We've been asked for a heat probe for one Mars landing site. The customer integrates the lander and fits our unit to its deck. They want a self-hammering probe that works its way 5 m into sandy soil and trails fourteen thermometers behind it, plus the stand that holds it upright at the start. It must also measure the soil's conductivity and report its depth and tilt. Count on two units a year, test units included.

Stowed, it has to fit in 650 x 470 x 500 mm (length, width, height), not counting the cable to the lander, and weigh under 3.5 kg. The lander gives 28 V and 2 W for running it; one-off releases may draw 20 W for a few minutes. Exposed parts see -100 C. Launch and landing are 20 g in any direction, and the ground may slope 15 degrees. Plan on 20,000 blows. The lander's arm lifts it by a round knob, 18 mm across, whose top must stand at least 25 mm above anything within 70 mm of it. On the deck it sits on two posts, 521 mm apart on its centre line and 31 mm high. Each has a cone 9 mm wide at its base, with sides 30 degrees off the axis, and an M4 thread. The cable ends in a 69-way Micro-D plug. Once it's on the ground nobody can touch it.

We're a small precision machine shop. We have no autoclave, and two units a year won't pay for a mould, so everything gets cut from stock or bought. Aim for 40,000 euros a unit in parts and labour, without the test campaign.

## Design

**What 2 W can do to five metres of sand**

Five metres in 20,000 blows is 0.25 mm a blow. I can't prove that figure at a desk, so I want the hardest blow that a slim body and 2 W allow. The power is the tight limit, and energy has to be stored slowly and let go fast. A solenoid would have to deliver about 0.8 J in some 10 ms, which is 80 W and means a capacitor bank inside the probe at Martian temperatures. A spring cocked by a small gearmotor needs no such store.

The drive spring is 2 mm wire, 20 mm outside, with a rate of 6.2 N/mm. It is fitted 1 mm short of its free length and cocked 15 mm further, so it ends at 16 x 6.2 = 99 N and holds (6 + 99)/2 x 0.015 = 0.79 J. A roller on the drive shaft lifts a helical cam that rises 17 mm in 290 degrees, or 21.1 mm a turn. The first 2 mm of that is a gap that keeps the cam off the roller at impact. Torque is 99 x 21.1/6.28 = 0.33 N m, and I estimate 0.45 N m with the roller's friction on a dry film.

A bought planetary gearmotor, shock-hardened and 22 mm across, gives 0.5 N m rated and 1.0 N m peak at 16 rpm. That is one blow every 3.75 s, and 0.45 x 1.68 = 0.75 W at its shaft. A 32 mm unit would have torque to spare, but with the same sleeves and walls the hull would grow from 27 to 37 mm and push aside nearly twice the soil. I keep 22 mm, but the thin margin rests on my estimate. The torque must be measured in the cold, and the drive spring softened if it passes 0.5 N m.

The spring's pull must not reach the gearbox. The drive shaft therefore hangs by a head in its own 688 ball bearing, and takes only torque from the gearbox through a flatted socket.

**Where the recoil goes**

The spring pushes back as hard as it pushes forward. I let motor, gearbox and their steel housing recoil together inside the hull, so that the gearmotor's 150 g count as useful mass. A motor fixed to the hull would need that much dead weight added, and a sliding drive as well. The price is two wires that must follow in a helix.

The recoiling mass is about 0.43 kg, the hammer with its cam 0.12 kg. The recoil takes 0.12/0.55 of the energy, or 0.17 J. The brake spring rises from 4 to 6 N over 28 mm, which takes 0.14 J, and Martian weight takes another 0.05 J, so the mass should just stop in time; the parts' weights must confirm it. Tungsten alloy would roughly double the hammer's mass in the same space. The recoil would then be about 0.27 J and could hit the end stop. 42CrMo4 with a hardened face is the better hammer here, and far cheaper.

The hull only has to be held against 6 N. The diameters stack up from the gearbox: 22 mm, a 22.2 mm bore, a 24.4 mm sleeve, a 24.5 mm hull bore and 27 mm outside. Hull, payload tube and back cap are titanium. The tip is 420 stainless with a hardened point and anvil. The cam is case-hardened 16MnCr5, its ramp milled as a helix. Three hardened 3 mm rods stop the housing from turning in the hull. Above the bulkhead two accelerometer boards ride on a carrier between springs. Two 1 W heater foils lie flush in the hull and measure conductivity while the hammer rests, which uses the whole 2 W.

**Holding it until the soil does**

On the surface nothing grips the mole, so the tower must. Six leaf springs in two tiers press acetal shoes on the hull with about 26 N each. At a friction of 0.25 that is 39 N. The lower three alone, at a friction of 0.1, still give 8 N against 6 N. The lower shoes sit 50 mm above ground, so all three grip until the mole is about 335 mm deep, where its round part ends.

The tower is a 58 mm laminate tube on a routed frame, stiffened sideways by four gussets and lengthwise by two struts. Aluminium in the same shapes would weigh about twice as much, and carbon laid up to shape would need a mould and an autoclave. Phenolic laminate comes as plate, sheet and tube, which we saw, rout and laser-cut. The frame is 19 mm plate, pocketed from below to a 2 mm deck and closed by a 1 mm skin. Turned aluminium inserts are bonded in from below, so that a pull bears on their flanges.

The rear feet stand 342 mm apart, the front ones 158 mm. The lifting knob sits 91 mm behind the tower, where I mean the unit to balance. The nearest tipping edge is 110 mm from there. Even with the centre of mass at half height, 226 mm, it tips only at 26 degrees.

**Five metres of ribbon without a slip ring**

The thermometers sit on a flat cable, 36 x 0.25 mm with 46 ways. A drum would be compact, but it needs 46 rotating contacts. I lay the ribbon in 18 layers in a box behind the tower, with open end loops of 4 mm radius, and solder its end to a fixed junction board. With the mole 5 m down, its cap is 4.76 m below the monitor, and some 0.25 m more runs to the junction board and the mole's plug; the ribbon is 5.3 m long.

For depth, a measuring wheel would pinch the sensors, which stand 1 mm off the ribbon. Light barriers read code marks instead, in a way 2.5 mm high. In the tower a rounded guide turns the ribbon down into two slotted rails, which keep its edges away from the shoes. A switch reports when the mole's rear end has passed.

The box is laser-cut 1.5 mm laminate, tabbed into the frame, and bonded or screwed to sawn aluminium cleats. The cable to the lander lies in a lower chamber and leaves at the rear under a round bar. Two thin leads come down the tower through printed PA12 mounts.

**Letting go**

Two locks hold the stand on the deck, and one holds the mole in the tower. Each is a notched M4 titanium bolt that a heated shape-memory sleeve pulls apart, at 15 W and one at a time. The 2.8 mm notch has 6.2 mm² and parts at about 5.8 kN. The whole unit at 20 g pulls 3.2 x 9.81 x 20 = 630 N. Cups under the deck locks sit on the cones and take side load off the bolts.

**Building and opening it**

The mechanism is built and screwed together outside the hull, then slid in. The last sleeve's thread stops at any angle, so its rod holes are drilled at assembly from a scribed line. Inserts and skin go into the frame, then the fitted tower, the hold-downs, the deck locks from below, and the feet. The cross walls and the left side of the box go up first. The mole drops into the tower, both cables are laid from the open right side, and then cap, launch lock, right walls, hood, lifting arm and struts follow.

The right bay cover unscrews to reach the junction board. The left covers are screwed on too, so the ribbon can be reached once the left strut and the posts on that side are off. After a release test the bolt's stub screws out by its own hexagon.

**Check against the brief**

- Envelope: met, 587 x 422 x 452 mm against 650 x 470 x 500.
- Mass: not shown yet, 3.0 kg budgeted and up to 3.2 kg expected against 3.5 kg. The pieces have to be added up.
- Knob: met, 18 mm across, its top 26.5 mm above the disc. The launch lock is only 2 mm lower than the knob, but 89 mm away.
- Deck posts and plug: met, locks 521 mm apart with their seats 31 mm up, 9 mm cups at 30 degrees, M4 bolts and 69 ways.
- Slope: met for tipping, 26 degrees against 15.
- Thermometers, conductivity, depth and tilt: fitted, accuracy to be tested.
- 28 V and 2 W: met for the releases, with 15 W against 20 W, but not for the foils. They take the whole 2 W, and more in the cold, where their resistance falls, so the lander's drivers must limit their power. Hammering is to be tested, as the 0.75 W at the shaft leave out the losses in gearbox and motor, and the depth monitor's 0.3 W. If those losses exceed some 0.9 W, the motor must run slower. In the cold the depth monitor must be above -40 C before hammering, and its 1.7 W heater beside the motor would make 0.75 + 0.3 + 1.7 = 2.75 W even without those losses. The operating instructions that go with the unit therefore have the lander's electronics run heater and motor in turn: the heater draws its 1.7 W alone, and warms the monitor again before it cools to -40 C. How long each bout can last has to be tested, and the pauses lengthen the dig.
- 5 m: the ribbon reaches. Penetration is to be tested. Below the tower the soil itself must hold 6 N, and soil that doesn't grip would leave the mole bouncing. It would then need a softer brake spring with more travel.
- 20,000 blows: to be tested. The drive spring reaches about 650 MPa and is shot-peened for that. The roller presses on the cam's edges with an estimated 3.5 GPa, which is high even for case-hardened steel: their fatigue must be worked out, and their radii enlarged if it falls short.
- 20 g: the bolts hold in straight pull, 630 N against 5.8 kN. Sideways the unit levers about its feet, and the front bolt could see 630 x 226/80 = 1.8 kN. Preload comes on top and has to be worked out; the structure is to be tested. Nothing latches the recoiling mass for launch. It lands on silicone bumpers, with an estimated 3 kN on its way up and 1.3 kN on its way down.
- -100 C: dry films and cold-soft silicone are chosen for it. Gearmotor and bonded laminate are to be tested.
- 40,000 euros: not costed; parts and hours must be priced before release. The bought gearmotor, the steel hammer, stock laminate and the absence of moulds serve it.

design.py (build123d, millimetres) builds the pieces and their assembly, and ends with product, the parts list, where each made piece names the folder of its shop programs. Part 1 of 4:

FILE: design.py
"""The tower's axis is the z axis, the front is +y, and the tether box runs back along -y."""
from math import acos, atan2, cos, degrees, hypot, radians, sin, sqrt, tan

from build123d import *


# ---------------------------------------------------------------- standards and fits
PITCH = {2: 0.4, 2.5: 0.45, 3: 0.5, 4: 0.7, 5: 0.8, 6: 1.0}  # ISO 261 coarse
CLEARANCE = {2: 2.2, 2.5: 2.7, 3: 3.4, 4: 4.5, 5: 5.5, 6: 6.6}  # ISO 273
CAP_HEAD = {2: (3.8, 1.5), 2.5: (4.5, 2), 3: (5.5, 2.5), 6: (10, 5)}  # ISO 4762: head, key
DOMED_HEAD = {2: (4, 1.6, 1.3), 2.5: (4.7, 1.4, 1.5), 3: (5.7, 1.65, 2)}  # ISO 7045 and 7380: head, height, key
LOW_HEAD = (7, 2.8, 2.5)  # DIN 7984 M4: head, height, key
WASHER = (3.2, 7, 0.5)  # ISO 7089 M3
NUT = {2: (4, 1.6), 2.5: (5, 2), 4: (7, 3.2)}  # ISO 4032: flats, height
RUN_OUT = 3  # pitches of drilled hole under a blind thread
BOND = 0.1  # play of a bonded seat
SLIDE = 0.1  # play of a sliding fit
PILOT = 0.05  # play of a pilot
PRESS = 0.02  # a dowel's seat is reamed so much under size
CONTACT_GRIP = 0.02
LEAD_IN = 0.4
RELIEF_W, RELIEF_DEPTH = 1.5, 0.4  # groove behind a fine thread
SIDES = (1, -1)

# ---------------------------------------------------------------- feet and frame
FOOT_D, FOOT_H, FOOT_RIM = 80, 12, 1.5
FOOT_DISH_Z, FOOT_DISH_R = 9, 32
FOOT_HOLLOW = 7.5
FOOT_SEAT = 1
POST_D, POST_STUD, POST_TAP = 11, 12, 8
FRONT_FOOT, REAR_FOOT = (79, 74), (171, -390)
FEET = [(side * x, y) for x, y in (FRONT_FOOT, REAR_FOOT) for side in SIDES]
FRAME_BOTTOM, FRAME_TOP, SKIN_T = 31, 51, 1
FRAME_H = FRAME_TOP - FRAME_BOTTOM - SKIN_T
FRAME_DECK = 2
SPINE_HALF, SHOULDER_HALF = 36, 70
FRAME_FRONT, SHOULDER_REAR, ARM_ROOT = 75, -16, (47, 42)
ARM_R, LEG_R = 15, 16
LEG_ROOT_FRONT, LEG_ROOT_REAR = -403, -453
LOBE, LOBE_R = (28, -458), 15
BUMP_X, BUMP_R = 29, 12
FRAME_WALL, POCKET_R, SCREW_BOSS_D, FOOT_BOSS_D = 2.5, 4.5, 11, 18
SCREW_INSERT, FOOT_INSERT = (3, 6, 9), (5, 9, 13)  # thread, seat and flange's seat of the bonded inserts
INSERT_FLANGE, INSERT_PILOT, INSERT_TAP, FOOT_INSERT_L = 1.5, 1, 11, 14
SOLID_ENDS = [(56, 78), (-440, 96)]  # y where the frame is solid round each lock, and how wide
DUCT_W, DUCT_DEPTH = 5, 8  # ways of the deck locks' cables
DUCTS = [((8, 59), (46, 41)), ((44, 6), (44, -6)), ((0, -140), (0, -450))]
DUCT_HOLE, DUCT_HOLE_D = (29.5, -51), 5
LOCK_PLUG, LOCK_PLUG_NOSE, LOCK_PLUG_REACH = (2, 4.5, 6), (1.2, 3, 2.5), 28  # each deck lock unplugs so far from its axis
PLUG_WELL_D, SOCKET_BOSS_D = 14, 10
MOLE_WAY_D = 40

# ---------------------------------------------------------------- tower
TOWER_D, TOWER_WALL = 58, 1.5
TOWER_R, TOWER_IN = TOWER_D / 2, TOWER_D / 2 - TOWER_WALL
TOWER_FOOT, TOWER_SEAM, TOWER_TOP = FRAME_BOTTOM + SKIN_T, 396, 411
CAP_BORE, CAP_ROOF, CAP_SPIGOT = 48, 4, 8
CAP_VENTS, CAP_VENT_D, CAP_VENT_SINK, CAP_RIM_R = [(side * 14.5, -14) for side in SIDES], 7, 9, 1.5
THREADING_SLOT_W, THREADING_SLOT_TOP = 15, 238
ENTRY_W, ENTRY_H = 40, 6  # the science tether's way into the tower
ENTRY_GUIDE_W, ENTRY_GUIDE_H, ENTRY_GUIDE_R, ENTRY_RIM_R, ENTRY_GUIDE_GAP = 42, 8, 5, 1.5, 0.5
ENTRY_SCREWS, LANE_SCREWS, LANE_TAP = [(240, 150), (300, 150)], (96, 60), 5.5  # behind the hood (angle, z), and between the gussets (z)
LANE_HALF, LANE_WALL, LANE_IN, LANE_FLOOR = 1.2, 1.6, 14.3, 18.8  # the ribbon guides' slots keep the tether 1.4 from the nearest shoe
LANE_FUNNEL, LANE_MOUTH = (10, 2.5), (3, 0.7)  # length and flare above and below
FUNNEL_H, FUNNEL_THROAT, FUNNEL_ANGLE, FUNNEL_BLEND, FUNNEL_EDGE_R, FUNNEL_PLAY = 42, 3, 30, 8, 1, 0.3
FUNNEL_EAR_H, FUNNEL_SCREW_X, FUNNEL_TAP, FUNNEL_SLOT = 4, 24.4, 5, (2.9, 2.3)  # it shrinks 0.5 between its screws in the cold
LEAN_PLAY = 0.1  # between the hull and the entry guide behind it, and the backing plate before it
GUSSET_Y, GUSSET_T, GUSSET_TOP, GUSSET_TIP = 9.5, 2, 127, 4
GUSSET_TAB, GUSSET_TAB_X, GUSSET_TAB_Z, TAB_PLAY = 12, 52, 108, 0.2
GUSSET_HEEL = sqrt(TOWER_R**2 - (GUSSET_Y - GUSSET_T / 2) ** 2)
COLLAR_D, COLLAR_H, COLLAR_EAR_W = 62, 13, 12
TIE_W, TIE_H, TIE_T, TIE_EYE_D, TIE_HOLE_D, TIE_STAND = 20, 4.5, 1, 5.6, 3.2, 3
TIE_SLIT = 0.6  # the cores snap in one by one
TIE_LEFT, TIE_FRONT, TIE_REAR = 149, 92, 226  # angles round the tower
TIES = [*[(TIE_LEFT, z) for z in (388, 334, 274, 229, 189, 159)], (TIE_FRONT, 304), (TIE_FRONT, 210), (TIE_REAR, 388)]

# ---------------------------------------------------------------- mole, heights from its point
MOLE_D, MOLE_L = 27, 400
MOLE_R = MOLE_D / 2
MOLE_Z = TOWER_TOP - CAP_ROOF - MOLE_L
HULL_BORE = 24.5
HULL_THREAD, HULL_PITCH, HULL_THREAD_L = 25, 0.5, 8  # M25 x 0.5
OGIVE_L, POINT_R = 33, 0.5
OGIVE_R = ((MOLE_R - POINT_R) ** 2 + OGIVE_L**2) / (2 * (MOLE_R - POINT_R))
ANVIL_Z, ANVIL_D, ANVIL_CORNER = 23, 16, 0.8
TIP_TOP = OGIVE_L + HULL_THREAD_L
HULL_TOP, BULKHEAD_RING, PAYLOAD_TOP = 303, 5, 378
PAYLOAD_Z = HULL_TOP + BULKHEAD_RING
FOIL_Z, FOIL_T, FOIL_ANGLE = 52, 0.2, 176
FOIL_LEAD_ANGLE, FOIL_LEAD_D, FOIL_LEAD_RISE = 60, 3, 1
WIRE_WAY_D, WIRE_SLEEVE_L, LINER_T, LINER_PROUD = 4, 6.5, 0.2, 2
BACK_CAP_H, BACK_CAP_ROOF, BACK_CAP_ROOM = 7, 4, 17
LUG_FACE, LUG_EDGE_R, LUG_TAP = 2, 2, 8
LUG_WELL = (5.5, 4)  # takes a nut driver over the parted bolt's stub
LUG_CONE, LUG_CONE_ANGLE = 1.5, 30  # lifts the feeler when the mole is stowed again
LUG_H = MOLE_L - PAYLOAD_TOP - BACK_CAP_H
TAIL_SLOT, TAIL_PLUG, TAIL_PLUG_NOSE = (15, 3.3), (13.3, 3.2, 5), (9, 1.6, 2)  # Nano-D, 21 ways (MIL-DTL-32139)
TAIL_PLUG_Y, TAIL_PLUG_Z, TAIL_LAP = LUG_FACE - TAIL_SLOT[1] / 2, PAYLOAD_TOP + BACK_CAP_H, 4

# clamp of the science tether's tail, heights from the back cap's top
TAIL_CLAMP_D, TAIL_CLAMP_T, TAIL_GRIP_H, TAIL_NOSE_R, TAIL_HEEL_R = 26.6, 6.5, 9.5, 4, 1.5
TAIL_SCREWS, TAIL_TAP = [(side * 9, 7) for side in SIDES], 4.5  # they press with 800 N, which holds a pull of 400 N, and pass through the tail's ears
TAIL_ROOM, TAIL_CORNER = (16, 3.2), 1.2  # width and depth of the plug's room
TAIL_PAD, TAIL_SQUEEZE = (13, 4, 1), 0.2
TAIL_PAD_Z = TAIL_PLUG[2] + TAIL_PAD[1] / 2

# hammer and cam
STROKE, CAM_GAP = 15, 2  # the gap keeps the cam off the roller while the buffer gives
SINK = 4  # cocking first lowers the suppressor so far onto the tip's bumper; it rises 2.7 again while the hammer falls 11
TIP_BUMPER_BORE, TIP_BUMPER_T = 19.5, 5  # it can give 2 before it fills its room
GUIDE_Z, GUIDE_LIP, GUIDE_LIP_BORE = TIP_TOP + TIP_BUMPER_T + SINK, 2, 16
BUFFER_BORE, BUFFER_T, BUFFER_GRIP = 18, 3, 0.2
CAM_RISE = STROKE + CAM_GAP
CAM_D, CAM_IN, CAM_BASE = 19, 10, 8
CAM_LAND, CAM_TOP, CAM_REST = 45, 335, 35  # degrees from the drop: foot and top of the ramp, roller at rest
CAM_FLANGE_D, CAM_FLANGE_T, CAM_ROOT_R = 21.5, 2, 0.5
CAM_EDGE_R, CAM_CREST_R = 1.5, 2  # the roller presses on them with 3.5 GPa at most
SLEEVE_BORE = 22.2
SLEEVE_D = HULL_BORE - SLIDE
HAMMER_D, HAMMER_NOSE_D, HAMMER_FLOOR, HAMMER_CUP = SLEEVE_BORE - SLIDE, 15, 4, 33
HAMMER_NOSE_L = GUIDE_Z + GUIDE_LIP + BUFFER_T - ANVIL_Z
HAMMER_L = HAMMER_NOSE_L + HAMMER_FLOOR + HAMMER_CUP
HAMMER_TOP = ANVIL_Z + HAMMER_L
LAND_Z = HAMMER_TOP - CAM_BASE
KEY_W, KEY_L, KEY_R, KEY_FLOOR, KEY_TOP = 6, 8, 1.2, 7, 11.6  # on their seats in the cam, the keys stay 0.25 inside the hull's bore
KEY_Z, KEY_PLAY, KEY_COUNTERBORE = HAMMER_TOP - 1.5 - KEY_L / 2, 0.05, (4, 2.2)
ROLLER_D, ROLLER_W, ROLLER_CROWN, ROLLER_HUB_D, ROLLER_HUB_L, ROLLER_BORE = 6, 3, 6, 4.5, 1.3, 3
ROLLER_Z = LAND_Z - CAM_GAP - ROLLER_D / 2
ROLLER_END_PLAY = 0.1
ROLLER_PIN_SEAT, ROLLER_PIN_PRESS, ROLLER_PIN_L, ROLLER_PIN_HEAD = 2.5, 0.02, 7, 0.6
JOURNAL_L = ROLLER_HUB_L + ROLLER_W + 2 * ROLLER_END_PLAY

# springs: wire, outside, active coils, free and fitted length
DRIVE_SPRING = (2, 20, 4.5, 34, 33)  # 6.2 N/mm: 99 N and 0.79 J when cocked, for a blow at about 3 m/s; shot-peened, as it works between 41 and 654 MPa
BRAKE_SPRING = (0.7, 11.8, 24, 108, 55)  # 0.07 N/mm: 4 N at rest, 6 N at full recoil
SHOCK_SPRING = (1.2, 20, 2, 17, 12)
DRIVE_SPRING_Z = HAMMER_TOP + CAM_FLANGE_T
DRIVE_SPRING_PILOT, DRIVE_SPRING_PILOT_L = 15, 3

# suppressor
PLUG_D = SLEEVE_BORE - PILOT
CARRIER_Z = DRIVE_SPRING_Z + DRIVE_SPRING[4]
SLEEVE_THREAD, SLEEVE_THREAD_L, SLEEVE_RUN_OUT = 23, 5.5, 0.8  # M23 x 0.5; the keys' knock at each drop tightens it
CARRIER_SPIGOT, CARRIER_FLANGE, CARRIER_BORE = 9, 2, 9
CARRIER_L = 2 * CARRIER_SPIGOT + CARRIER_FLANGE - SLIDE
BEARING_TOP = CARRIER_Z + CARRIER_L
BEARING_BORE, BEARING_D, BEARING_W, BEARING_SPLIT = 8, 16, 5, (10.6, 11)  # 688
BEARING_RELIEF, BEARING_PRESS = 12.5, 0.01  # the roller's side load travels round the outer ring, so only this ring is tight (N6)
GUIDE_L = CARRIER_Z + CARRIER_SPIGOT - GUIDE_Z
KEY_SWING = 44  # the keys can swing back so many degrees; the cam needs 40 to slip off the roller
WINDOW_REACH, WINDOW_FLOOR, WINDOW_TOP, WINDOW_R = 7, 8, 62, 2.2
AIR_NOTCH_W, AIR_SLOT_W, AIR_FLOOR, AIR_HOLE_D = 5, 8, 10.2, 3.4  # the gas in the closed hull passes the suppressor through these
HOUSING_Z = CARRIER_Z + CARRIER_SPIGOT + CARRIER_FLANGE
WEB_T, WEB_GRIP, WEB_COUNTERBORE, WEB_BORE, WEB_PILOT_L = 11, 4.5, 4.7, 10.8, 2.2
WEB_Z = HOUSING_Z + CARRIER_SPIGOT
GEAR_Z = WEB_Z + WEB_T
GEAR_D, GEAR_L, MOTOR_D, MOTOR_L = 22, 34, 21.9, 32
GEAR_BOSS_D, GEAR_BOSS_H, GEAR_PCD, GEAR_SCREW, GEAR_TAP = 12, 2, 17, 2.5, 4
GEAR_SHAFT_D, GEAR_SHAFT_L, GEAR_FLAT, GEAR_FLAT_L = 4, 12, 1.5, 8
GEAR_HOLES = [(GEAR_PCD / 2 * cos(radians(a)), GEAR_PCD / 2 * sin(radians(a))) for a in range(45, 360, 90)]
TERMINAL_X, TERMINAL_L = 7, 5
SHAFT_D, SHAFT_HEAD_D, SHAFT_HEAD_L, SHAFT_SOCKET, SHAFT_CHIP_ROOM = BEARING_BORE - SLIDE, 10, 4.5, 6, 2
SHAFT_PLAY = 0.025  # in the bearing and on the gearbox's shaft; retaining compound fills it
SHAFT_Z = ROLLER_Z - 4
AIR_HOLE_Z = WEB_Z + 6
WEIGHT_Z = GEAR_Z + GEAR_L + MOTOR_L + 2.5
RECOIL = 28
WEIGHT_PLUG, WEIGHT_FLANGE, WEIGHT_BORE, WEIGHT_SPRING_BORE = 10, 3, 8.5, 12.5
WEIGHT_L = WEIGHT_PLUG + BRAKE_SPRING[4] - RECOIL
WEIGHT_ROOM = (17, 7.5)  # bore and depth of the room for the motor's terminals
HOUSING_L = WEIGHT_Z + WEIGHT_PLUG - HOUSING_Z
BRAKE_SPRING_Z = WEIGHT_Z + WEIGHT_PLUG
BUMPER_Z, BUMPER_D, BUMPER_T = BRAKE_SPRING_Z + BRAKE_SPRING[4], 21, 4
BULKHEAD_Z = BUMPER_Z + BUMPER_T
ARBOR_D, ARBOR_BORE, ARBOR_L = 9.6, 7.5, 20  # guides the brake spring outside and the wire helix inside
HELIX_R, HELIX_TURNS = 3, 12  # the motor's two wires: 56 long at rest, 26 when the bumper gives, solid at 15
GUIDE_ROD_D, GUIDE_ROD_L, GUIDE_ROD_SEAT, GUIDE_ROD_R = 3, 50, 9, 8.8  # three hardened rods share the cam's kick, at 340 MPa at most
GUIDE_ROD_CLOCK = 30  # degrees from a motor terminal to the nearest rod, within 5: in the recoil the rods' ends run down past the terminals
GUIDE_RODS = [(GUIDE_ROD_R * cos(radians(a)), GUIDE_ROD_R * sin(radians(a))) for a in range(120 - GUIDE_ROD_CLOCK, 360, 120)]

# tiltmeter
TILT_TRAVEL, TILT_FLANGE, TILT_WAIST, TILT_FLAT, TILT_SEAT_D = 4, 3, 17.5, 6.2, 21
TILT_Z = PAYLOAD_Z + SHOCK_SPRING[4]
TILT_L = PAYLOAD_TOP - PAYLOAD_Z - 2 * SHOCK_SPRING[4]
TILT_D = HULL_BORE - 2 * SLIDE
TILT_PIN, TILT_PIN_D, TILT_PIN_L, TILT_PIN_SEAT = (-7.6, 0), 2.5, 24, 4.5
TILT_LEAD_R, TILT_LEAD_D = 7.7, 2
TILT_HELIX_R, TILT_HELIX_TURNS, SERVICE_TURNS = 7, 1, 1.5  # slack inside the upper shock spring
TILT_BOARD, TILT_BOARD_Z, TILT_BOARD_HOLES = (36, 12, 1), 22, (-14.5, 6)

# ---------------------------------------------------------------- friction springs in the tower
RAIL_FACE, RAIL_W, RAIL_END = 22.5, 8, 4
UPPER_TIER = ((90, 210, 330), 138, 55)  # angles, height of the top screw, distance to the second
LOWER_TIER = ((30, 150, 270), 90, 30)
SHOE_L, SHOE_W, SHOE_T, SHOE_CROWN, SHOE_HOLES = 16, 7, 5.3, 16, (-2.5, 2.5)  # its ends fall away 2.1, and the free leaf stands in by 1.8
LEAF_T, LEAF_R, LEAF_ANGLE, LEAF_FOOT, LEAF_TAIL, LEAF_FREE = 0.8, 3.2, 10, 13, 12, 4.5
LEAF_DROP, LEAF_HOLES = 3.5, (3, 7.5)
LEAF_RISE = RAIL_FACE - MOLE_R - SHOE_T - LEAF_T
LEAF_ARM = (LEAF_RISE - (2 * LEAF_R + LEAF_T) * (1 - cos(radians(LEAF_ANGLE)))) / sin(radians(LEAF_ANGLE))
SHOE_X = LEAF_FOOT + (2 * LEAF_R + LEAF_T) * sin(radians(LEAF_ANGLE)) + LEAF_ARM * cos(radians(LEAF_ANGLE)) + LEAF_TAIL / 2

# ---------------------------------------------------------------- launch locks
ACTUATOR_D, ACTUATOR_BORE, ACTUATOR_L, ACTUATOR_STROKE = 13, 4.2, 16, 1  # it grows 0.65 at most
ACTUATOR_ROOM = (13.5, ACTUATOR_L + ACTUATOR_STROKE)  # bore and depth
BOLT_ROOM = (8, ACTUATOR_L + LOW_HEAD[1] + 1.7)  # the parted bolt jumps back, and stays captive
LOCK_BOLT_D, LOCK_BOLT_L, LOCK_STUB_L, LOCK_NECK, LOCK_STUB_FLATS = 4, ACTUATOR_L + CAP_ROOF, 10, 2.8, 3.2  # the notch parts at 5.8 kN
HEAD_Y, HEAD_D, HEAD_H = 8.5, 20, 39
HEAD_BASE_D, HEAD_BASE_H, HEAD_FLARE_H = 38, 3, 20
HEAD_VENT_D, HEAD_VENT_SINK = 3, 6
HEAD_SCREW_X, HEAD_SCREW_SEAT, HEAD_COUNTERBORE = 14.5, 2.5, 5
HEAD_WINDOW_W = 10
LOCK_D, LOCK_H = 21, 32
LOCK_THREAD, LOCK_PITCH, LOCK_FLOOR_T, LOCK_RUN_OUT = 16, 0.5, 4, 1.2  # M16 x 0.5
LOCK_CUP_D, LOCK_CUP_DEPTH, LOCK_CUP_ANGLE = 9, 2, 30  # sits on a cone of the lander's deck, which takes the side load off the bolt
LOCK_LEAD_Z, LOCK_LEAD_D, LOCK_KEY_X, LOCK_KEY = 8, 3, 6, (1.5, 2.5)
LOCK_SLIT = 2  # the actuator's leads slide up it to their hole
GROMMET_BORE, GROMMET_L, GROMMET_PROUD, GROMMET_GRIP, GROMMET_SLIT = 1.6, 4.5, 0.7, 0.2, 0.2
FRONT_LOCK_Y, REAR_LOCK_Y, LOCK_NOTCH_R = 63, -458, 11.5
FRONT_LOCK_ANGLE = degrees(atan2(DUCTS[0][1][1] - FRONT_LOCK_Y, DUCTS[0][1][0]))
DECK_LOCKS = [(FRONT_LOCK_Y, FRONT_LOCK_ANGLE), (REAR_LOCK_Y, 90)]  # y, and the way that the leads leave
HOLD_H, HOLD_FLOOR = 15, 3
HOLD_POCKET_R = 3  # the pockets' corners are rounded for the cutter
HOLD_RECESS = FRAME_BOTTOM + LOCK_H - FRAME_TOP
FRONT_HOLD = [(31, FRAME_FRONT), (41, 29), (22, 24)]
FRONT_HOLD_RELIEF, FRONT_HOLD_SLOPE = 33, (46, 0.3)  # radius round the tower; y and fall of the wings
FRONT_HOLD_POCKETS = [[(12.5, 71), (30.2, 71), (32.4, 61), (12.5, 61)], [(12.5, 59.5), (32.8, 59.5), (39.2, 30), (25, 27), (12.5, 34)]]
FRONT_RECESS, FRONT_RECESS_X, FRONT_RECESS_DEPTH, FRONT_RECESS_R = (14, 11), 20.5, 2.5, 2.2
FRONT_HOLD_SCREWS = [(side * x, y) for x, y in ((24, 67), (33, 35)) for side in SIDES]
REAR_PLATE = [(45, -405), (45, -449), (36, -468)]
REAR_HOLD = [(14, -427), (41.5, -468)]
REAR_HOLD_POCKETS = [[(12.5, -427.5), (38.6, -466.5), (12.5, -466.5)], [(1, -428.5), (11, -428.5), (11, -445), (1, -445)]]
REAR_HOLD_SCREWS = [(side * 26, -459) for side in SIDES]

# ---------------------------------------------------------------- struts
STRUT_D, STRUT_WALL, STRUT_X = 10, 1, 38
STRUT_TOP, STRUT_FOOT = (0, 262), (-442, 66)  # y, z of the two screws
STRUT_ANGLE = degrees(atan2(STRUT_TOP[1] - STRUT_FOOT[1], STRUT_TOP[0] - STRUT_FOOT[0]))
STRUT_SPAN = hypot(STRUT_TOP[1] - STRUT_FOOT[1], STRUT_TOP[0] - STRUT_FOOT[0])
STRUT_SPIGOT_D, STRUT_SPIGOT_L = STRUT_D - 2 * STRUT_WALL - BOND, 15
EYE_D, EYE_T, EYE_END, EYE_FLAT, EYE_L = 13, 5, 7, 9, 36
HEEL_END, HEEL_L, HEEL_UNDER, HEEL_OVER, HEEL_STEP = 6, 16, 2.5, 1.5, 5
STRUT_TUBE_L = STRUT_SPAN - EYE_L - HEEL_L
STRUT_BOSS_D = 10
COLLAR_EAR_X = STRUT_X - EYE_T / 2

# ---------------------------------------------------------------- lifting point
KNOB_Y, KNOB_TOP, KNOB_D, KNOB_RIM, KNOB_BOWL = -91, 452, 18, 3, 7.5
STEM_BASE_D, STEM_NECK_D, KNOB_STUD, KNOB_CENTRE_D = 7, 5, 15.5, 2
DISC_D, DISC_T = 90, 1.5
ARM_W, ARM_Z, ARM_TOP, ARM_NOSE, ARM_HEEL, ARM_BOSS_D = 12, 414.5, 424, -22, -27.5, 16
ARM_BLEND, ARM_ROOT_R = 3.2, 2
ARM_SLOPE = (-33, 418)  # the nose falls from this y to this z
FORK_W, FORK_Z, FORK_BACK = 18, 388, -44
FORK_PIN, FORK_SCREWS, FORK_GRIP = (-37, 419), (392, 404), 6
KNOB_Z = ARM_TOP + DISC_T

# ---------------------------------------------------------------- forward bracket and contact switch
BRACKET_Z, BRACKET_TOP, BRACKET_TIP = 221, 254, 89.5
BRACKET_ARM, SADDLE_W, SADDLE_FACE, BRACKET_WEB_END = 10, 32, 34, 53
SADDLE_SCREWS = [(side * 11.5, z) for z in (228, 247) for side in SIDES]
BACKING_FACE, BACKING_Z, BACKING_TOP = MOLE_R + LEAN_PLAY, 223, 252
SWITCH_L, SWITCH_H, SWITCH_T, SWITCH_BELOW = 19.8, 10.2, 6.4, 2.9  # subminiature microswitch with lever
SWITCH_PITCH, SWITCH_HOLE, SWITCH_PLUNGER_X = 9.5, 2.35, -2.5
LEVER_HINGE, LEVER_L, LEVER_W, LEVER_T = (-8.6, 7.6), 16, 3.6, 0.3
LEVER_FREE, LEVER_SET, LEVER_STOP = 12.5, 2.8, 2  # slopes; it switches at 5, after 0.54 of the feeler, and the mole's lean gives 0.22
SWITCH_TERMINALS, SWITCH_TERMINAL_L = (-8, 0.8, 8), 6.4
SWITCH_Y, SWITCH_Z, SWITCH_ADJUST = 46, 232.5, 0.8  # it is set in its slots with the mole in the tower
SWITCH_SCREWS = [SWITCH_Z + side * SWITCH_PITCH / 2 for side in SIDES]
FEELER_ARM, FEELER_TRAVEL = 14, 2
FEELER_Z = SWITCH_Z + LEVER_HINGE[0] + FEELER_ARM
FEELER_NOSE_BORE, FEELER_STEM_BORE, FEELER_ROOM_D, FEELER_COLLAR_T = 4, 3, 6, 1.5
FEELER_STOP = 21.5  # y of the step that the collar meets
FEELER_L = round(SWITCH_Y - LEVER_HINGE[1] - FEELER_ARM * tan(radians(LEVER_SET)) - LEVER_T / 2 - MOLE_R, 2)
FEELER_SPRING_Y = FEELER_STOP + FEELER_TRAVEL + FEELER_COLLAR_T
FEELER_SPRING = (0.3, 4.6, 6, 11, 7)  # wire, outside, active coils, free and fitted length: 0.7 N

# ---------------------------------------------------------------- tether box
PANEL_T, BOX_TOP = 1.5, 173
BOX_HALF, WIDE_HALF = 20, 36
BAY_FRONT, BAY_REAR, STEP_Y, BOX_REAR = -31, -94, -143, -403.5
WALL_H = BOX_TOP - PANEL_T - FRAME_TOP
BOX_IN, WIDE_IN = 2 * (BOX_HALF - PANEL_T), 2 * (WIDE_HALF - PANEL_T)
DIVIDER_Z = 113
DECK_Z, DECK_T, DECK_HALF = 139, 2, 44
CLEAT, CLEAT_TAP = 6, 6
FLOOR_ROW, MIDDLE_ROW, LID_ROW = FRAME_TOP + CLEAT / 2, DIVIDER_Z - CLEAT / 2, BOX_TOP - PANEL_T - CLEAT / 2
BOX_CLEATS = [(y, z) for y in (-163, -254, BOX_REAR + PANEL_T + CLEAT / 2) for z in (FLOOR_ROW, MIDDLE_ROW, LID_ROW)]
JUNCTION_CLEATS = [(y, z) for y in (BAY_REAR - PANEL_T - CLEAT / 2, STEP_Y + PANEL_T + CLEAT / 2) for z in (FLOOR_ROW, MIDDLE_ROW, LID_ROW)]
BAY_POSTS = (BAY_FRONT - PANEL_T - CLEAT / 2, BAY_REAR + CLEAT / 2)
BAY_CLEATS = [(-41, FLOOR_ROW), *[(y, z) for y in BAY_POSTS for z in (67, 104)]]
BOARD_RAILS = (-84, -61)
BAY_SCREWS = [*BAY_CLEATS, (BOARD_RAILS[0], FLOOR_ROW)]
LEFT_BAY_SCREWS = [*BAY_SCREWS, (BOARD_RAILS[1], FLOOR_ROW)]
BOX_TAB, BOX_TAB_X, STEP_TAB_X = 10, 20, (WIDE_IN + BOX_IN) / 4  # the cross walls stand in slots of the frame
BOX_SLOT = (BOX_TAB + PANEL_T - TAB_PLAY, PANEL_T + TAB_PLAY)
BOX_SLOTS = [*[(side * x, y - PANEL_T / 2) for x, y in ((BOX_TAB_X, BAY_FRONT), (BOX_TAB_X, BAY_REAR), (STEP_TAB_X, STEP_Y + PANEL_T)) for side in SIDES], (0, BOX_REAR + PANEL_T / 2)]
STANCHION_W, STANCHION_H, STANCHION_WALL, STANCHION_FOOT, STANCHION_TIP = 15, 61, 1.5, 2, 2.5
STANCHION_R = 2.2  # the channel's corners are rounded for the cutter
STANCHION, REAR_STANCHION = (13, 9), (9, 5)  # depth of the foot, screw from the wall
STANCHION_YS, REAR_STANCHION_Y = (-151, -269), -388
STANCHION_SCREWS = [(side * (BOX_HALF + kind[1]), y) for kind, ys in ((STANCHION, STANCHION_YS), (REAR_STANCHION, [REAR_STANCHION_Y])) for y in ys for side in SIDES]
GRIP_Y, GRIP_Z, GRIP_W, GRIP_H, GRIP_T, GRIP_PITCH, GRIP_WAY = -41, 80, 7, 17, 4, 11, (5, 2.5)
GRIP_PAD = (6, 4.8, 2)  # presses the four cores on the cover
GRIP_SLOT_Y, GRIP_SLOT = -52, (14, 6)  # the tower's cables enter the bay here
HOOD_WALL, HOOD_FLANGE_T, HOOD_R, HOOD_RIB_T, HOOD_RIB_TIP = 1.2, 1.5, 4.5, 1.2, 0.5
HOOD_H, HOOD_L = BOX_TOP - DECK_Z - DECK_T, BAY_FRONT - BAY_REAR - 0.5
HOOD_Y = BAY_FRONT - HOOD_L / 2
HOOD_RIBS = [0, *[end * y for end in SIDES for y in (23, (HOOD_L - HOOD_RIB_T) / 2)]]
HOOD_SCREW_Y = 26.8
HOOD_SCREWS = [(side * (WIDE_HALF + DECK_HALF) / 2, end * HOOD_SCREW_Y) for side in SIDES for end in SIDES]

# ---------------------------------------------------------------- tethers, length monitor and junction board
TETHER_W, TETHER_T, TETHER_PLAY = 36, 0.25, 1
TETHER_SLOT = (TETHER_W + 2 * TETHER_PLAY, 3)
PARTITION_SLOT = (TETHER_SLOT[0], 4)  # passes the tether's plug
FAIRLEAD, FAIRLEAD_EYE, FAIRLEAD_R, FAIRLEAD_SCREW_X = (66, 17, 6), (42, 4), 5, 29.5
FAIRLEAD_SLOT = [size + 2 * TETHER_PLAY for size in FAIRLEAD_EYE]  # the partition's edges stand back from its eye
MONITOR_W, MONITOR_L, MONITOR_H, MONITOR_Y = 60, 37, 14, -57.5
MONITOR_LIP, MONITOR_LIP_H = 6, 8
MONITOR_GAP, MONITOR_BELL_R, MONITOR_CHEEK_R = 1.25, 5, 3  # the way is 2.5 high, for sensors that stand 1 off the tether
MONITOR_Z = DECK_Z + DECK_T + MONITOR_H
MONITOR_BOLTS, MONITOR_COUNTERBORE = [(side * 26.5, end * 14.5) for side in SIDES for end in SIDES], (5, 3)
MONITOR_BOARD, MONITOR_BOARD_HOLES, MONITOR_SEAT = (44, 28, 1), [(0, end * 9) for end in SIDES], 10
MONITOR_WELL, MONITOR_RIB, MONITOR_R, MONITOR_TAP = 5.5, 7, 2.5, 4
MONITOR_EYES, MONITOR_EYE_D = [(side * 16, y) for side in SIDES for y in (3, 9)], 2
MONITOR_PLUG_Y, MONITOR_NOTCH_W, DECK_HOLE_X, DECK_HOLE = -5.5, 10, 32.3, (4, 10)  # pass a JST SH plug of 6 ways, 7 x 2.8
JUNCTION_BOARD, JUNCTION_Y = (52, 53, 1.6), -64
BOARD_Z = FRAME_TOP + CLEAT
BOARD_TOP = BOARD_Z + JUNCTION_BOARD[2]
CLAMP_L, CLAMP_T, CLAMP_SCREW_X = 52, 7, 22.5
CLAMP_PAD_T, CLAMP_SQUEEZE = 2, 0.3  # the pad presses with 215 N, and holds a pull of 180 N
CLAMP_BED = TETHER_T + CLAMP_PAD_T - CLAMP_SQUEEZE
DECK_SCREWS = [(side * CLAMP_SCREW_X, y) for y in BAY_POSTS for side in SIDES]
CLAMP_SCREWS = [(side * CLAMP_SCREW_X, y) for y in BOARD_RAILS for side in SIDES]
PAD_ROWS, PAD_L = (-77, -54), 3  # where the engineering and the science tether are soldered
SOCKET_Y = -42.5
SOCKETS = {"switch": -14.5, "detector": -5.5, "emitter": 6.5, "front lock": 14.5, "rear lock": 21}  # JST GH for the switch's cores, JST SH for the others
MOLE_LOCK_SOCKET, MOLE_LOCK_SOCKET_H = (-21.5, -50.5), 6  # JST PH, for the thickest cores
LOCK_CORE_D, SWITCH_CORE_D = 1.2, 0.9  # the tower's twin leads
SCIENCE_LAYERS, SCIENCE_PITCH, SCIENCE_RISER, BEND_R = 18, 2.5, -71, 5  # 5 m pay out of the upper chamber, which is level with the monitor
LOOP_R, LOOP_FLARE_R, LOOP_NECK = 4, 20, 0.5  # the layers turn in open loops of 16 thicknesses' radius, which take no crease
LOOP_TIPS, LOOP_STAGGER = (-400, -124), 20  # rear and front; every second loop ends so much sooner
SCIENCE_Z = DIVIDER_Z + PANEL_T + TETHER_T / 2
SCIENCE_TOWER_Y, TAIL_W, TAIL_EARS_W, TAIL_TAPER = -17.5, 12, 24, (340, 375)
SCIENCE_LOOP_Z = MOLE_Z + TAIL_PLUG_Z + TAIL_GRIP_H + BEND_R
FOLD_FRONT, FOLD_REAR = -150, -394
ENGINEERING_LAYERS, ENGINEERING_PITCH = 5, 6  # what is left in the lower chamber
ENGINEERING_Z = BOARD_TOP + TETHER_T / 2
EXIT_Z = ENGINEERING_Z + (ENGINEERING_LAYERS - 1) * ENGINEERING_PITCH
RISE_ANGLE, RISE_R, RISE_L = 42, 25, 270
GUIDE_T, GUIDE_BEND_R, GUIDE_IN, GUIDE_REACH = 2, 2, 42, 13.5
GUIDE_BOTTOM, GUIDE_TOP, GUIDE_NOSE_R = -3, 17, 5  # from the bar's axis
GUIDE_SCREWS = [(side * 7.5, 12) for side in SIDES]
BAR_D, BAR_TAP = 11, 6
BAR_Z = EXIT_Z + TETHER_T / 2 + BAR_D / 2

UP, DOWN = (0, 0, 1), (0, 0, -1)
RIGHT, LEFT, FRONT, REAR = (1, 0, 0), (-1, 0, 0), (0, 1, 0), (0, -1, 0)
STANDING = (Align.CENTER, Align.CENTER, Align.MIN)
HANGING = (Align.CENTER, Align.CENTER, Align.MAX)


# ================================================================ sketches and features that many pieces share
def polar(radius, angle, z=0.0):
    return (radius * cos(radians(angle)), radius * sin(radians(angle)), z)


def facing(point, way):
    """A place at point whose z axis looks along way."""
    return Plane(point, z_dir=way).location


def both_sides(half):
    """A whole outline from its right half."""
    return [*half, *[(-x, y) for x, y in reversed(half)]]


def outline(points, radius=0.0, plane=Plane.XY):
    """A polygon with rounded corners."""
    with BuildSketch(plane) as sketch:
        with BuildLine():
            Polyline(*points, close=True)
        make_face()
        if radius:
            fillet(sketch.vertices(), radius)
    return sketch.sketch


def half_section(points):
    """The (radius, z) outline of a turned piece."""
    return outline(points, plane=Plane.XZ)


def nearest(vertices, points):
    return [vertices.sort_by_distance((*point, 0))[0] for point in points]


def strip(start, heading, moves, thickness, plane):
    """The edge view of a bent strip. A move is a straight length, or (angle, radius) of a bend to the left."""
    def beside(point, angle, distance):
        return point + Vector(polar(distance, angle + 90))

    with BuildSketch(plane) as sketch:
        with BuildLine():
            ends = []
            for half in (thickness / 2, -thickness / 2):
                point, angle = Vector(start), heading
                for move in moves:
                    first = beside(point, angle, half)
                    if isinstance(move, tuple):
                        turn, radius = move[0], move[1] if move[0] > 0 else -move[1]
                        centre = beside(point, angle, radius)
                        ThreePointArc(first, beside(centre, angle + turn / 2, half - radius), beside(centre, angle + turn, half - radius))
                        point, angle = beside(centre, angle + turn, -radius), angle + turn
                    else:
                        point += Vector(polar(move, angle))
                        Line(first, beside(point, angle, half))
                ends.append((beside(Vector(start), heading, half), beside(point, angle, half)))
            for left, right in zip(*ends):
                Line(left, right)
        make_face()
    return sketch.sketch


def hole(d, depth):
    """A hole that runs down from each current location."""
    Cylinder(d / 2, depth, align=HANGING, mode=Mode.SUBTRACT)


def tapped_hole(size, depth):
    """A blind thread with its drilled run-out."""
    hole(size, depth)
    hole(size - PITCH[size], depth + RUN_OUT * PITCH[size])


def key_seats(z, floor, angle=90):
    """Pockets for the two keys, from their floors outward."""
    for way in (angle, angle + 180):
        with BuildSketch(Plane(polar(floor, way, z), x_dir=UP, z_dir=polar(1, way))) as seat:
            RectangleRounded(KEY_L, KEY_W, KEY_R)
        extrude(seat.sketch, MOLE_R, mode=Mode.SUBTRACT)


def male_thread(shoulder, length, d=HULL_THREAD):
    """Outline of a threaded spigot, from its shoulder to its chamfered end; a negative length points down."""
    way, r = (1 if length > 0 else -1), d / 2
    return [(r - RELIEF_DEPTH, shoulder), (r - RELIEF_DEPTH, shoulder + way * RELIEF_W), (r, shoulder + way * RELIEF_W),
            (r, shoulder + length - way * LEAD_IN), (r - LEAD_IN, shoulder + length)]


def sleeve_spigot(shoulder, length):
    """Outline of a spigot for one of the suppressor's sleeves, from its shoulder: a thread, then a pilot."""
    way, r = (1 if length > 0 else -1), PLUG_D / 2
    return [*male_thread(shoulder, way * SLEEVE_THREAD_L, SLEEVE_THREAD)[:-1], (r, shoulder + way * SLEEVE_THREAD_L), (r, shoulder + length - way * LEAD_IN), (r - LEAD_IN, shoulder + length)]


def sleeve_socket(mouth, way):
    """Outline of a sleeve's end, from its mouth: the thread, its run-out, and a lead-in to the bore."""
    major, minor, end = SLEEVE_THREAD / 2, (SLEEVE_THREAD - HULL_PITCH) / 2, mouth + way * (SLEEVE_THREAD_L + HULL_PITCH)
    return [(major, mouth), (major, end), (minor, end), (minor, end + way * SLEEVE_RUN_OUT), (SLEEVE_BORE / 2, end + way * (SLEEVE_RUN_OUT + LEAD_IN))]


def from_lock(lock, reach):
    """The place so far along a deck lock's leads."""
    x, y, _ = polar(reach, lock[1])
    return (x, lock[0] + y)


# ================================================================ feet and frame
def make_foot():
    with BuildPart() as foot:
        inner, seat = FOOT_D / 2 - FOOT_RIM, (POST_D + SLIDE) / 2
        revolve(half_section([
            (0, FOOT_HOLLOW), (inner, FOOT_HOLLOW), (inner, 0), (FOOT_D / 2, 0), (FOOT_D / 2, FOOT_H), (inner, FOOT_H), (inner, FOOT_DISH_Z),
            (FOOT_DISH_R, FOOT_DISH_Z), (seat + 1, FOOT_H), (seat, FOOT_H), (seat, FOOT_H - FOOT_SEAT), (0, FOOT_H - FOOT_SEAT)]), Axis.Z)
        with Locations(facing((0, 0, FOOT_HOLLOW), DOWN)):
            CounterSinkHole(CLEARANCE[4] / 2, 4.5, counter_sink_angle=90)  # ISO 10642 M4
    return foot.part


def make_foot_post():
    top = FRAME_BOTTOM - FOOT_H + FOOT_SEAT
    with BuildPart() as post:
        revolve(half_section([(0, 0), (POST_D / 2 - LEAD_IN, 0), (POST_D / 2, LEAD_IN), (POST_D / 2, top), *male_thread(top, POST_STUD, 5), (0, top + POST_STUD)]), Axis.Z)
        with Locations(facing((0, 0, 0), DOWN)):
            tapped_hole(4, POST_TAP)
    return post.part


def tangent_point(point, centre, radius, side):
    """Where a line from point touches a circle."""
    dx, dy = point[0] - centre[0], point[1] - centre[1]
    angle = degrees(atan2(dy, dx) + side * atan2(sqrt(dx * dx + dy * dy - radius * radius), radius))
    return (centre[0] + polar(radius, angle)[0], centre[1] + polar(radius, angle)[1])


def frame_outline():
    arm_front, arm_rear = (ARM_ROOT[0], FRAME_FRONT), (SHOULDER_HALF, ARM_ROOT[1])
    leg_front, leg_rear = (SPINE_HALF, LEG_ROOT_FRONT), (SPINE_HALF, LEG_ROOT_REAR)
    tail = LOBE[1] - LOBE_R
    with BuildSketch() as plan:
        with BuildLine():
            Polyline((0, FRAME_FRONT), arm_front, tangent_point(arm_front, FRONT_FOOT, ARM_R, -1), FRONT_FOOT, tangent_point(arm_rear, FRONT_FOOT, ARM_R, 1), arm_rear,
                     (SHOULDER_HALF, SHOULDER_REAR), (SPINE_HALF, SHOULDER_REAR), leg_front, tangent_point(leg_front, REAR_FOOT, LEG_R, -1), REAR_FOOT,
                     tangent_point(leg_rear, REAR_FOOT, LEG_R, 1), leg_rear, LOBE, (LOBE[0], tail), (0, tail), close=True)
        make_face()
        for centre, radius in ((FRONT_FOOT, ARM_R), (REAR_FOOT, LEG_R), (LOBE, LOBE_R), *[((BUMP_X, y), BUMP_R) for y in STANCHION_YS]):
            with Locations(centre):
                Circle(radius)
        for y, way in ((FRONT_LOCK_Y, 1), (REAR_LOCK_Y, -1)):
            with Locations((0, y + way * LOCK_NOTCH_R)):
                SlotCenterToCenter(2 * LOCK_NOTCH_R, 2 * LOCK_NOTCH_R, rotation=90, mode=Mode.SUBTRACT)
        blends = {
            30: [arm_front], 18: [(SPINE_HALF, SHOULDER_REAR)], 14: [leg_front], 8: [arm_rear, (LOBE[0] + LOBE_R, LEG_ROOT_REAR + 2)],
            10: [(SPINE_HALF, y + end * BUMP_R) for y in STANCHION_YS for end in SIDES], 4: [(SHOULDER_HALF, SHOULDER_REAR), (LOCK_NOTCH_R, tail)]}
        for radius, corners in blends.items():
            fillet(nearest(plan.vertices(), corners), radius)
        mirror(about=Plane.YZ)
    return plan.sketch


HEEL_SCREWS = [(side * STRUT_X, STRUT_FOOT[0]) for side in SIDES]
PILOT_SCREWS = [*FRONT_HOLD_SCREWS, *REAR_HOLD_SCREWS, *HEEL_SCREWS]
FRAME_SCREWS = [*STANCHION_SCREWS, *PILOT_SCREWS]
PLUG_WELLS = [from_lock(lock, LOCK_PLUG_REACH - PLUG_WELL_D / 2) for lock in DECK_LOCKS]
SOCKET_BOSSES = [from_lock(lock, LOCK_PLUG_REACH + SOCKET_BOSS_D / 2) for lock in DECK_LOCKS]
GUSSET_SLOTS = [(side * GUSSET_TAB_X, end * GUSSET_Y) for side in SIDES for end in SIDES]
GUSSET_SLOT = (GUSSET_TAB + GUSSET_T + 2 * TAB_PLAY, GUSSET_T + TAB_PLAY)


def frame_pockets():
    """All that lies within the walls, less ribs and bosses; shrunk and grown again to round the corners."""
    with BuildSketch() as pockets:
        add(frame_outline())
        offset(amount=-FRAME_WALL - POCKET_R)
        for places, d in (([(0, 0)], TOWER_D + 2 * FRAME_WALL), (FRAME_SCREWS, SCREW_BOSS_D), (FEET, FOOT_BOSS_D), (SOCKET_BOSSES, SOCKET_BOSS_D)):
            with Locations(*places):
                Circle(d / 2 + POCKET_R, mode=Mode.SUBTRACT)
        for y, half in ((0, SHOULDER_HALF), *[(y, BUMP_X + BUMP_R) for y in (*STANCHION_YS, REAR_STANCHION_Y)]):
            with Locations((0, y)):
                Rectangle(2 * half, FRAME_WALL + 2 * POCKET_R, mode=Mode.SUBTRACT)
        for (y, width), end in zip(SOLID_ENDS, (Align.MIN, Align.MAX)):
            with Locations((0, y)):
                Rectangle(width, width, align=(Align.CENTER, end), mode=Mode.SUBTRACT)
        offset(amount=POCKET_R)
    return pockets.sketch


def make_frame():
    with BuildPart() as frame:
        extrude(frame_outline(), FRAME_H, dir=UP)
        extrude(frame_pockets(), FRAME_H - FRAME_DECK, dir=UP, mode=Mode.SUBTRACT)
        with BuildSketch():
            for a, b in DUCTS:
                SlotCenterPoint(((a[0] + b[0]) / 2, (a[1] + b[1]) / 2), b, DUCT_W)
            with Locations(*PLUG_WELLS):
                Circle(PLUG_WELL_D / 2)
        extrude(amount=DUCT_DEPTH, dir=UP, mode=Mode.SUBTRACT)
        with BuildSketch(Plane.XY.offset(FRAME_H)):
            with Locations(*GUSSET_SLOTS):
                SlotOverall(*GUSSET_SLOT)
            with Locations(*BOX_SLOTS):
                SlotOverall(*BOX_SLOT)
            with Locations(DUCT_HOLE):
                Circle(DUCT_HOLE_D / 2)
        extrude(amount=-FRAME_DECK, mode=Mode.SUBTRACT)
        Hole((TOWER_D + BOND) / 2)
        for places, (_, seat, flange), depth in ((FRAME_SCREWS, SCREW_INSERT, FRAME_H), (FEET, FOOT_INSERT, FOOT_INSERT_L + 1)):
            with Locations(*[facing((x, y, 0), DOWN) for x, y in places]):
                hole(seat, depth)
                hole(flange, INSERT_FLANGE)
    return frame.part

def make_insert(kind, length, depth=None):
    """Bonded in from below, so that a pull bears on its flange; tapped so deep from above, or through."""
    size, seat, flange = kind
    r, rim = (seat - BOND) / 2, (flange - BOND) / 2
    with BuildPart() as insert:
        revolve(half_section([(0, 0), (rim, 0), (rim, INSERT_FLANGE), (r, INSERT_FLANGE), (r, length - LEAD_IN / 2), (r - LEAD_IN / 2, length), (0, length)]), Axis.Z)
        with Locations((0, 0, length)):
            tapped_hole(size, depth or length)
    return insert.part


def make_frame_insert():
    return make_insert(SCREW_INSERT, FRAME_H, INSERT_TAP)


def make_pilot_insert():
    """Stands up into a hold-down, and takes its side load."""
    return make_insert(SCREW_INSERT, FRAME_H + INSERT_PILOT, INSERT_TAP)


def make_foot_insert():
    return make_insert(FOOT_INSERT, FOOT_INSERT_L)


def make_frame_skin():
    """A slot joins each lock's notch to its plug's well, so that lock, leads and plug go in from below."""
    with BuildPart() as skin:
        extrude(frame_outline(), SKIN_T, dir=UP)
        Hole(MOLE_WAY_D / 2)
        with Locations(*FEET):
            Hole(CLEARANCE[5] / 2)
        with BuildSketch():
            with Locations(*PLUG_WELLS):
                Circle(PLUG_WELL_D / 2)
            for lock in DECK_LOCKS:
                SlotCenterPoint(from_lock(lock, LOCK_NOTCH_R), from_lock(lock, LOCK_PLUG_REACH - PLUG_WELL_D / 2), DUCT_W)
        extrude(amount=SKIN_T, mode=Mode.SUBTRACT)
    return skin.part


# ================================================================ tower
RAIL_SCREWS = [(angle, top - drop) for angles, top, span in (UPPER_TIER, LOWER_TIER) for angle in angles for drop in (0, span)]
ENTRY_Z = MONITOR_Z + 1
ENTRY_GUIDE_TOP = MONITOR_Z - ENTRY_GUIDE_GAP
LANE_TOP = ENTRY_GUIDE_TOP - ENTRY_GUIDE_H
TETHER_GUIDE_SCREWS = [*[(angle, z) for angle in (0, 180) for z in LANE_SCREWS], *ENTRY_SCREWS]


def make_tower():
    with BuildPart() as tower:
        with BuildSketch():
            Circle(TOWER_R)
            Circle(TOWER_IN, mode=Mode.SUBTRACT)
        extrude(amount=TOWER_SEAM - TOWER_FOOT)
        with BuildSketch(Plane.XZ):
            with Locations((0, ENTRY_Z - TOWER_FOOT)):
                SlotOverall(ENTRY_W + 2, ENTRY_H)
            with Locations((0, (ENTRY_Z + THREADING_SLOT_TOP) / 2 - TOWER_FOOT)):
                RectangleRounded(THREADING_SLOT_W, THREADING_SLOT_TOP - ENTRY_Z, 2.5)
        extrude(amount=TOWER_R, mode=Mode.SUBTRACT)
        with BuildSketch(Plane.YZ):
            with Locations(*[(end * GUSSET_Y, GUSSET_TAB_Z - TOWER_FOOT) for end in SIDES]):
                SlotOverall(*GUSSET_SLOT, rotation=90)
        extrude(amount=TOWER_R, both=True, mode=Mode.SUBTRACT)
        with Locations(*[facing(polar(TOWER_R, angle, z - TOWER_FOOT), polar(1, angle)) for angle, z in (*RAIL_SCREWS, (270, FORK_SCREWS[0]))]):
            hole(CLEARANCE[3], TOWER_R / 2)
        with Locations(*[facing(polar(TOWER_R, angle, z - TOWER_FOOT), polar(1, angle)) for angle, z in TETHER_GUIDE_SCREWS]):
            hole(CLEARANCE[2.5], TOWER_R / 2)
        with Locations(*[facing((x, TOWER_R, z - TOWER_FOOT), FRONT) for x, z in SADDLE_SCREWS]):
            hole(CLEARANCE[2.5], TOWER_R / 2)
        with Locations(facing((0, TOWER_R, FEELER_Z - TOWER_FOOT), FRONT)):
            hole(CLEARANCE[6], TOWER_R / 2)
    return tower.part


def make_entry_guide():
    """A half ring behind the mole. Once the mole has sunk below it, its round horns turn the science tether down into the ribbon guides."""
    with BuildPart() as guide:
        with BuildSketch(Plane.XZ) as ring:
            with Locations((TOWER_IN, 0)):
                Rectangle(TOWER_IN - MOLE_R - LEAN_PLAY, ENTRY_GUIDE_H, align=(Align.MAX, Align.MAX))
            fillet(ring.vertices().group_by(Axis.X)[0], ENTRY_RIM_R)
        revolve(axis=Axis.Z)
        with BuildSketch(Plane.YZ.offset(-ENTRY_GUIDE_W / 2)) as side:
            with Locations((-LANE_HALF, 0)):
                Rectangle(TOWER_R, 2 * ENTRY_GUIDE_H, align=(Align.MAX, Align.MAX))
            fillet(nearest(side.vertices(), [(0, 0)]), ENTRY_GUIDE_R)
        extrude(amount=ENTRY_GUIDE_W, mode=Mode.INTERSECT)
        with Locations(*[facing(polar(TOWER_IN, angle, z - ENTRY_GUIDE_TOP), polar(1, angle)) for angle, z in ENTRY_SCREWS]):
            tapped_hole(2.5, LANE_TAP)
    return guide.part


def make_ribbon_guide():
    """One edge of the science tether runs down its slot, between the friction springs. Entry guide and funnel stand on its top."""
    top, half = LANE_TOP - TOWER_FOOT, LANE_HALF + LANE_WALL
    (funnel, flare), (mouth, bell) = LANE_FUNNEL, LANE_MOUTH
    with BuildPart() as guide:
        extrude(outline(both_sides([(half, 0), (half, top - funnel), (half + flare, top)]), plane=Plane.YZ.offset(LANE_IN)), TOWER_R, dir=RIGHT)
        Cylinder(TOWER_IN, top, align=STANDING, mode=Mode.INTERSECT)
        for z, deeper, wider in ((0, bell, bell), (mouth, 0, 0), (top - funnel, 0, 0), (top, bell, flare)):
            with BuildSketch(Plane.XY.offset(z)):
                Rectangle(2 * (LANE_FLOOR + deeper), 2 * (LANE_HALF + wider))
        loft(ruled=True, mode=Mode.SUBTRACT)
        with Locations(*[facing((TOWER_IN, 0, z - TOWER_FOOT), RIGHT) for z in LANE_SCREWS]):
            tapped_hole(2.5, LANE_TAP)
        with Locations((FUNNEL_SCREW_X, 0, top)):
            tapped_hole(2, FUNNEL_TAP)
    return guide.part


def make_tether_funnel():
    """A ramp before the mole. The tether's slack loop springs against the tower's front; the ramp steers it back into the ribbon guides as its tail widens."""
    r, ear = TOWER_IN - FUNNEL_PLAY, ENTRY_GUIDE_W / 2 + FUNNEL_PLAY
    brim = FUNNEL_THROAT + (FUNNEL_H - FUNNEL_EAR_H) * tan(radians(FUNNEL_ANGLE))
    with BuildPart() as funnel:
        with BuildSketch(Plane.YZ) as side:
            add(outline([(FUNNEL_THROAT, 0), (TOWER_R, 0), (TOWER_R, FUNNEL_H), (brim, FUNNEL_H), (FUNNEL_THROAT, FUNNEL_EAR_H)]))
            fillet(nearest(side.vertices(), [(FUNNEL_THROAT, FUNNEL_EAR_H)]), FUNNEL_BLEND)
            fillet(nearest(side.vertices(), [(brim, FUNNEL_H)]), FUNNEL_EDGE_R)
        extrude(amount=TOWER_R, both=True)
        Hole(LANE_IN)
        fillet(funnel.faces().filter_by(GeomType.CYLINDER).sort_by_distance((0, 0, FUNNEL_H / 2))[0].edges().filter_by(lambda e: e.center().Z > 0.1), FUNNEL_EDGE_R)
        with BuildSketch():
            with GridLocations(ear + TOWER_R, 0, 2, 1):
                Rectangle(TOWER_R - ear, 2 * (FUNNEL_THROAT + FUNNEL_PLAY))
            with GridLocations(2 * FUNNEL_SCREW_X, 0, 2, 1):
                SlotOverall(*FUNNEL_SLOT, mode=Mode.SUBTRACT)
        extrude(amount=FUNNEL_EAR_H)
        Cylinder(r, FUNNEL_H, align=STANDING, mode=Mode.INTERSECT)
    return funnel.part


def make_gusset():
    """Lies flat: x runs out from the tower's axis, y up from the frame."""
    height, tab, reach = GUSSET_TOP - FRAME_TOP, GUSSET_TAB_Z - FRAME_TOP, GUSSET_HEEL - TOWER_WALL
    with BuildPart() as gusset:
        extrude(outline([
            (GUSSET_HEEL, 0), (GUSSET_TAB_X - GUSSET_TAB / 2, 0), (GUSSET_TAB_X - GUSSET_TAB / 2, -FRAME_DECK), (GUSSET_TAB_X + GUSSET_TAB / 2, -FRAME_DECK),
            (GUSSET_TAB_X + GUSSET_TAB / 2, 0), (SHOULDER_HALF, 0), (SHOULDER_HALF, 1), (GUSSET_HEEL + GUSSET_TIP, height), (GUSSET_HEEL, height),
            (GUSSET_HEEL, tab + GUSSET_TAB / 2), (reach, tab + GUSSET_TAB / 2), (reach, tab - GUSSET_TAB / 2), (GUSSET_HEEL, tab - GUSSET_TAB / 2)]), GUSSET_T, dir=UP)
    return gusset.part


def make_strut_collar():
    with BuildPart() as collar:
        with BuildSketch() as plan:
            Circle(COLLAR_D / 2)
            Rectangle(2 * COLLAR_EAR_X, COLLAR_EAR_W)
            fillet(plan.vertices().filter_by(lambda v: abs(v.X) < COLLAR_D / 2), 3.5)
            Circle((TOWER_D + BOND) / 2, mode=Mode.SUBTRACT)
        extrude(amount=COLLAR_H / 2, both=True)
        with Locations(facing((0, 0, 0), RIGHT)):
            Hole(3 / 2)  # M3
    return collar.part


def make_tie_mount():
    """Its origin lies on the tower's wall, which curves away behind it along -x."""
    with BuildPart() as mount:
        with BuildSketch():
            with Locations((-TOWER_R, 0)):
                Circle(TOWER_R + TIE_T)
            Rectangle(TIE_W, TIE_W, mode=Mode.INTERSECT)
            with Locations((TIE_STAND / 2, 0)):
                SlotCenterToCenter(TIE_STAND, TIE_EYE_D)
            with Locations((-TOWER_R, 0)):
                Circle(TOWER_R, mode=Mode.SUBTRACT)
            with Locations((TIE_STAND, 0)):
                Circle(TIE_HOLE_D / 2, mode=Mode.SUBTRACT)
                Rectangle(TIE_EYE_D, TIE_SLIT, align=(Align.MIN, Align.CENTER), mode=Mode.SUBTRACT)
            chamfer(vertices().group_by(Axis.X)[-1], LEAD_IN)
        extrude(amount=TIE_H / 2, both=True)
    return mount.part


def make_tower_cap():
    height, spigot = TOWER_TOP - TOWER_SEAM, TOWER_IN - BOND / 2
    with BuildPart() as cap:
        revolve(half_section([
            (0, height - CAP_ROOF), (CAP_BORE / 2, height - CAP_ROOF), (CAP_BORE / 2, -CAP_SPIGOT), (spigot - LEAD_IN, -CAP_SPIGOT), (spigot, LEAD_IN - CAP_SPIGOT),
            (spigot, 0), (TOWER_R, 0), (TOWER_R, height), (0, height)]), Axis.Z)
        fillet(cap.edges().group_by(Axis.Z)[-1].filter_by(GeomType.CIRCLE), CAP_RIM_R)
        with Locations(*[(x, y, height) for x, y in CAP_VENTS]):
            CounterSinkHole(CAP_VENT_D / 2, CAP_VENT_SINK / 2, CAP_ROOF, 90)
        with Locations((0, HEAD_Y, height)):
            hole(CLEARANCE[LOCK_BOLT_D], CAP_ROOF)
        with Locations(*[(side * HEAD_SCREW_X, HEAD_Y, height) for side in SIDES]):
            hole(2.5, CAP_ROOF)  # M2.5
        with Locations(*[facing((0, -TOWER_R, z - TOWER_SEAM), REAR) for z in FORK_SCREWS]):
            hole(3, TOWER_R - CAP_BORE / 2 + 1)  # M3
    return cap.part


def make_spring_rail(span):
    """Its origin lies on the tower's axis, level with its top screw."""
    with BuildPart() as rail:
        with BuildSketch(Plane.XY.offset(RAIL_END)):
            Circle(TOWER_IN)
            with Locations((RAIL_FACE, 0)):
                Rectangle(TOWER_R, RAIL_W, align=(Align.MIN, Align.CENTER), mode=Mode.INTERSECT)
        extrude(amount=-span - 2 * RAIL_END)
        with Locations(*[facing((0, 0, -drop), RIGHT) for drop in (0, span)]):
            Hole(3 / 2, TOWER_R)  # M3
        with Locations(*[facing((0, 0, -LEAF_DROP - x), RIGHT) for x in LEAF_HOLES]):
            Hole(2 / 2, TOWER_R)  # M2
    return rail.part


def make_upper_spring_rail():
    return make_spring_rail(UPPER_TIER[2])


def make_lower_spring_rail():
    return make_spring_rail(LOWER_TIER[2])
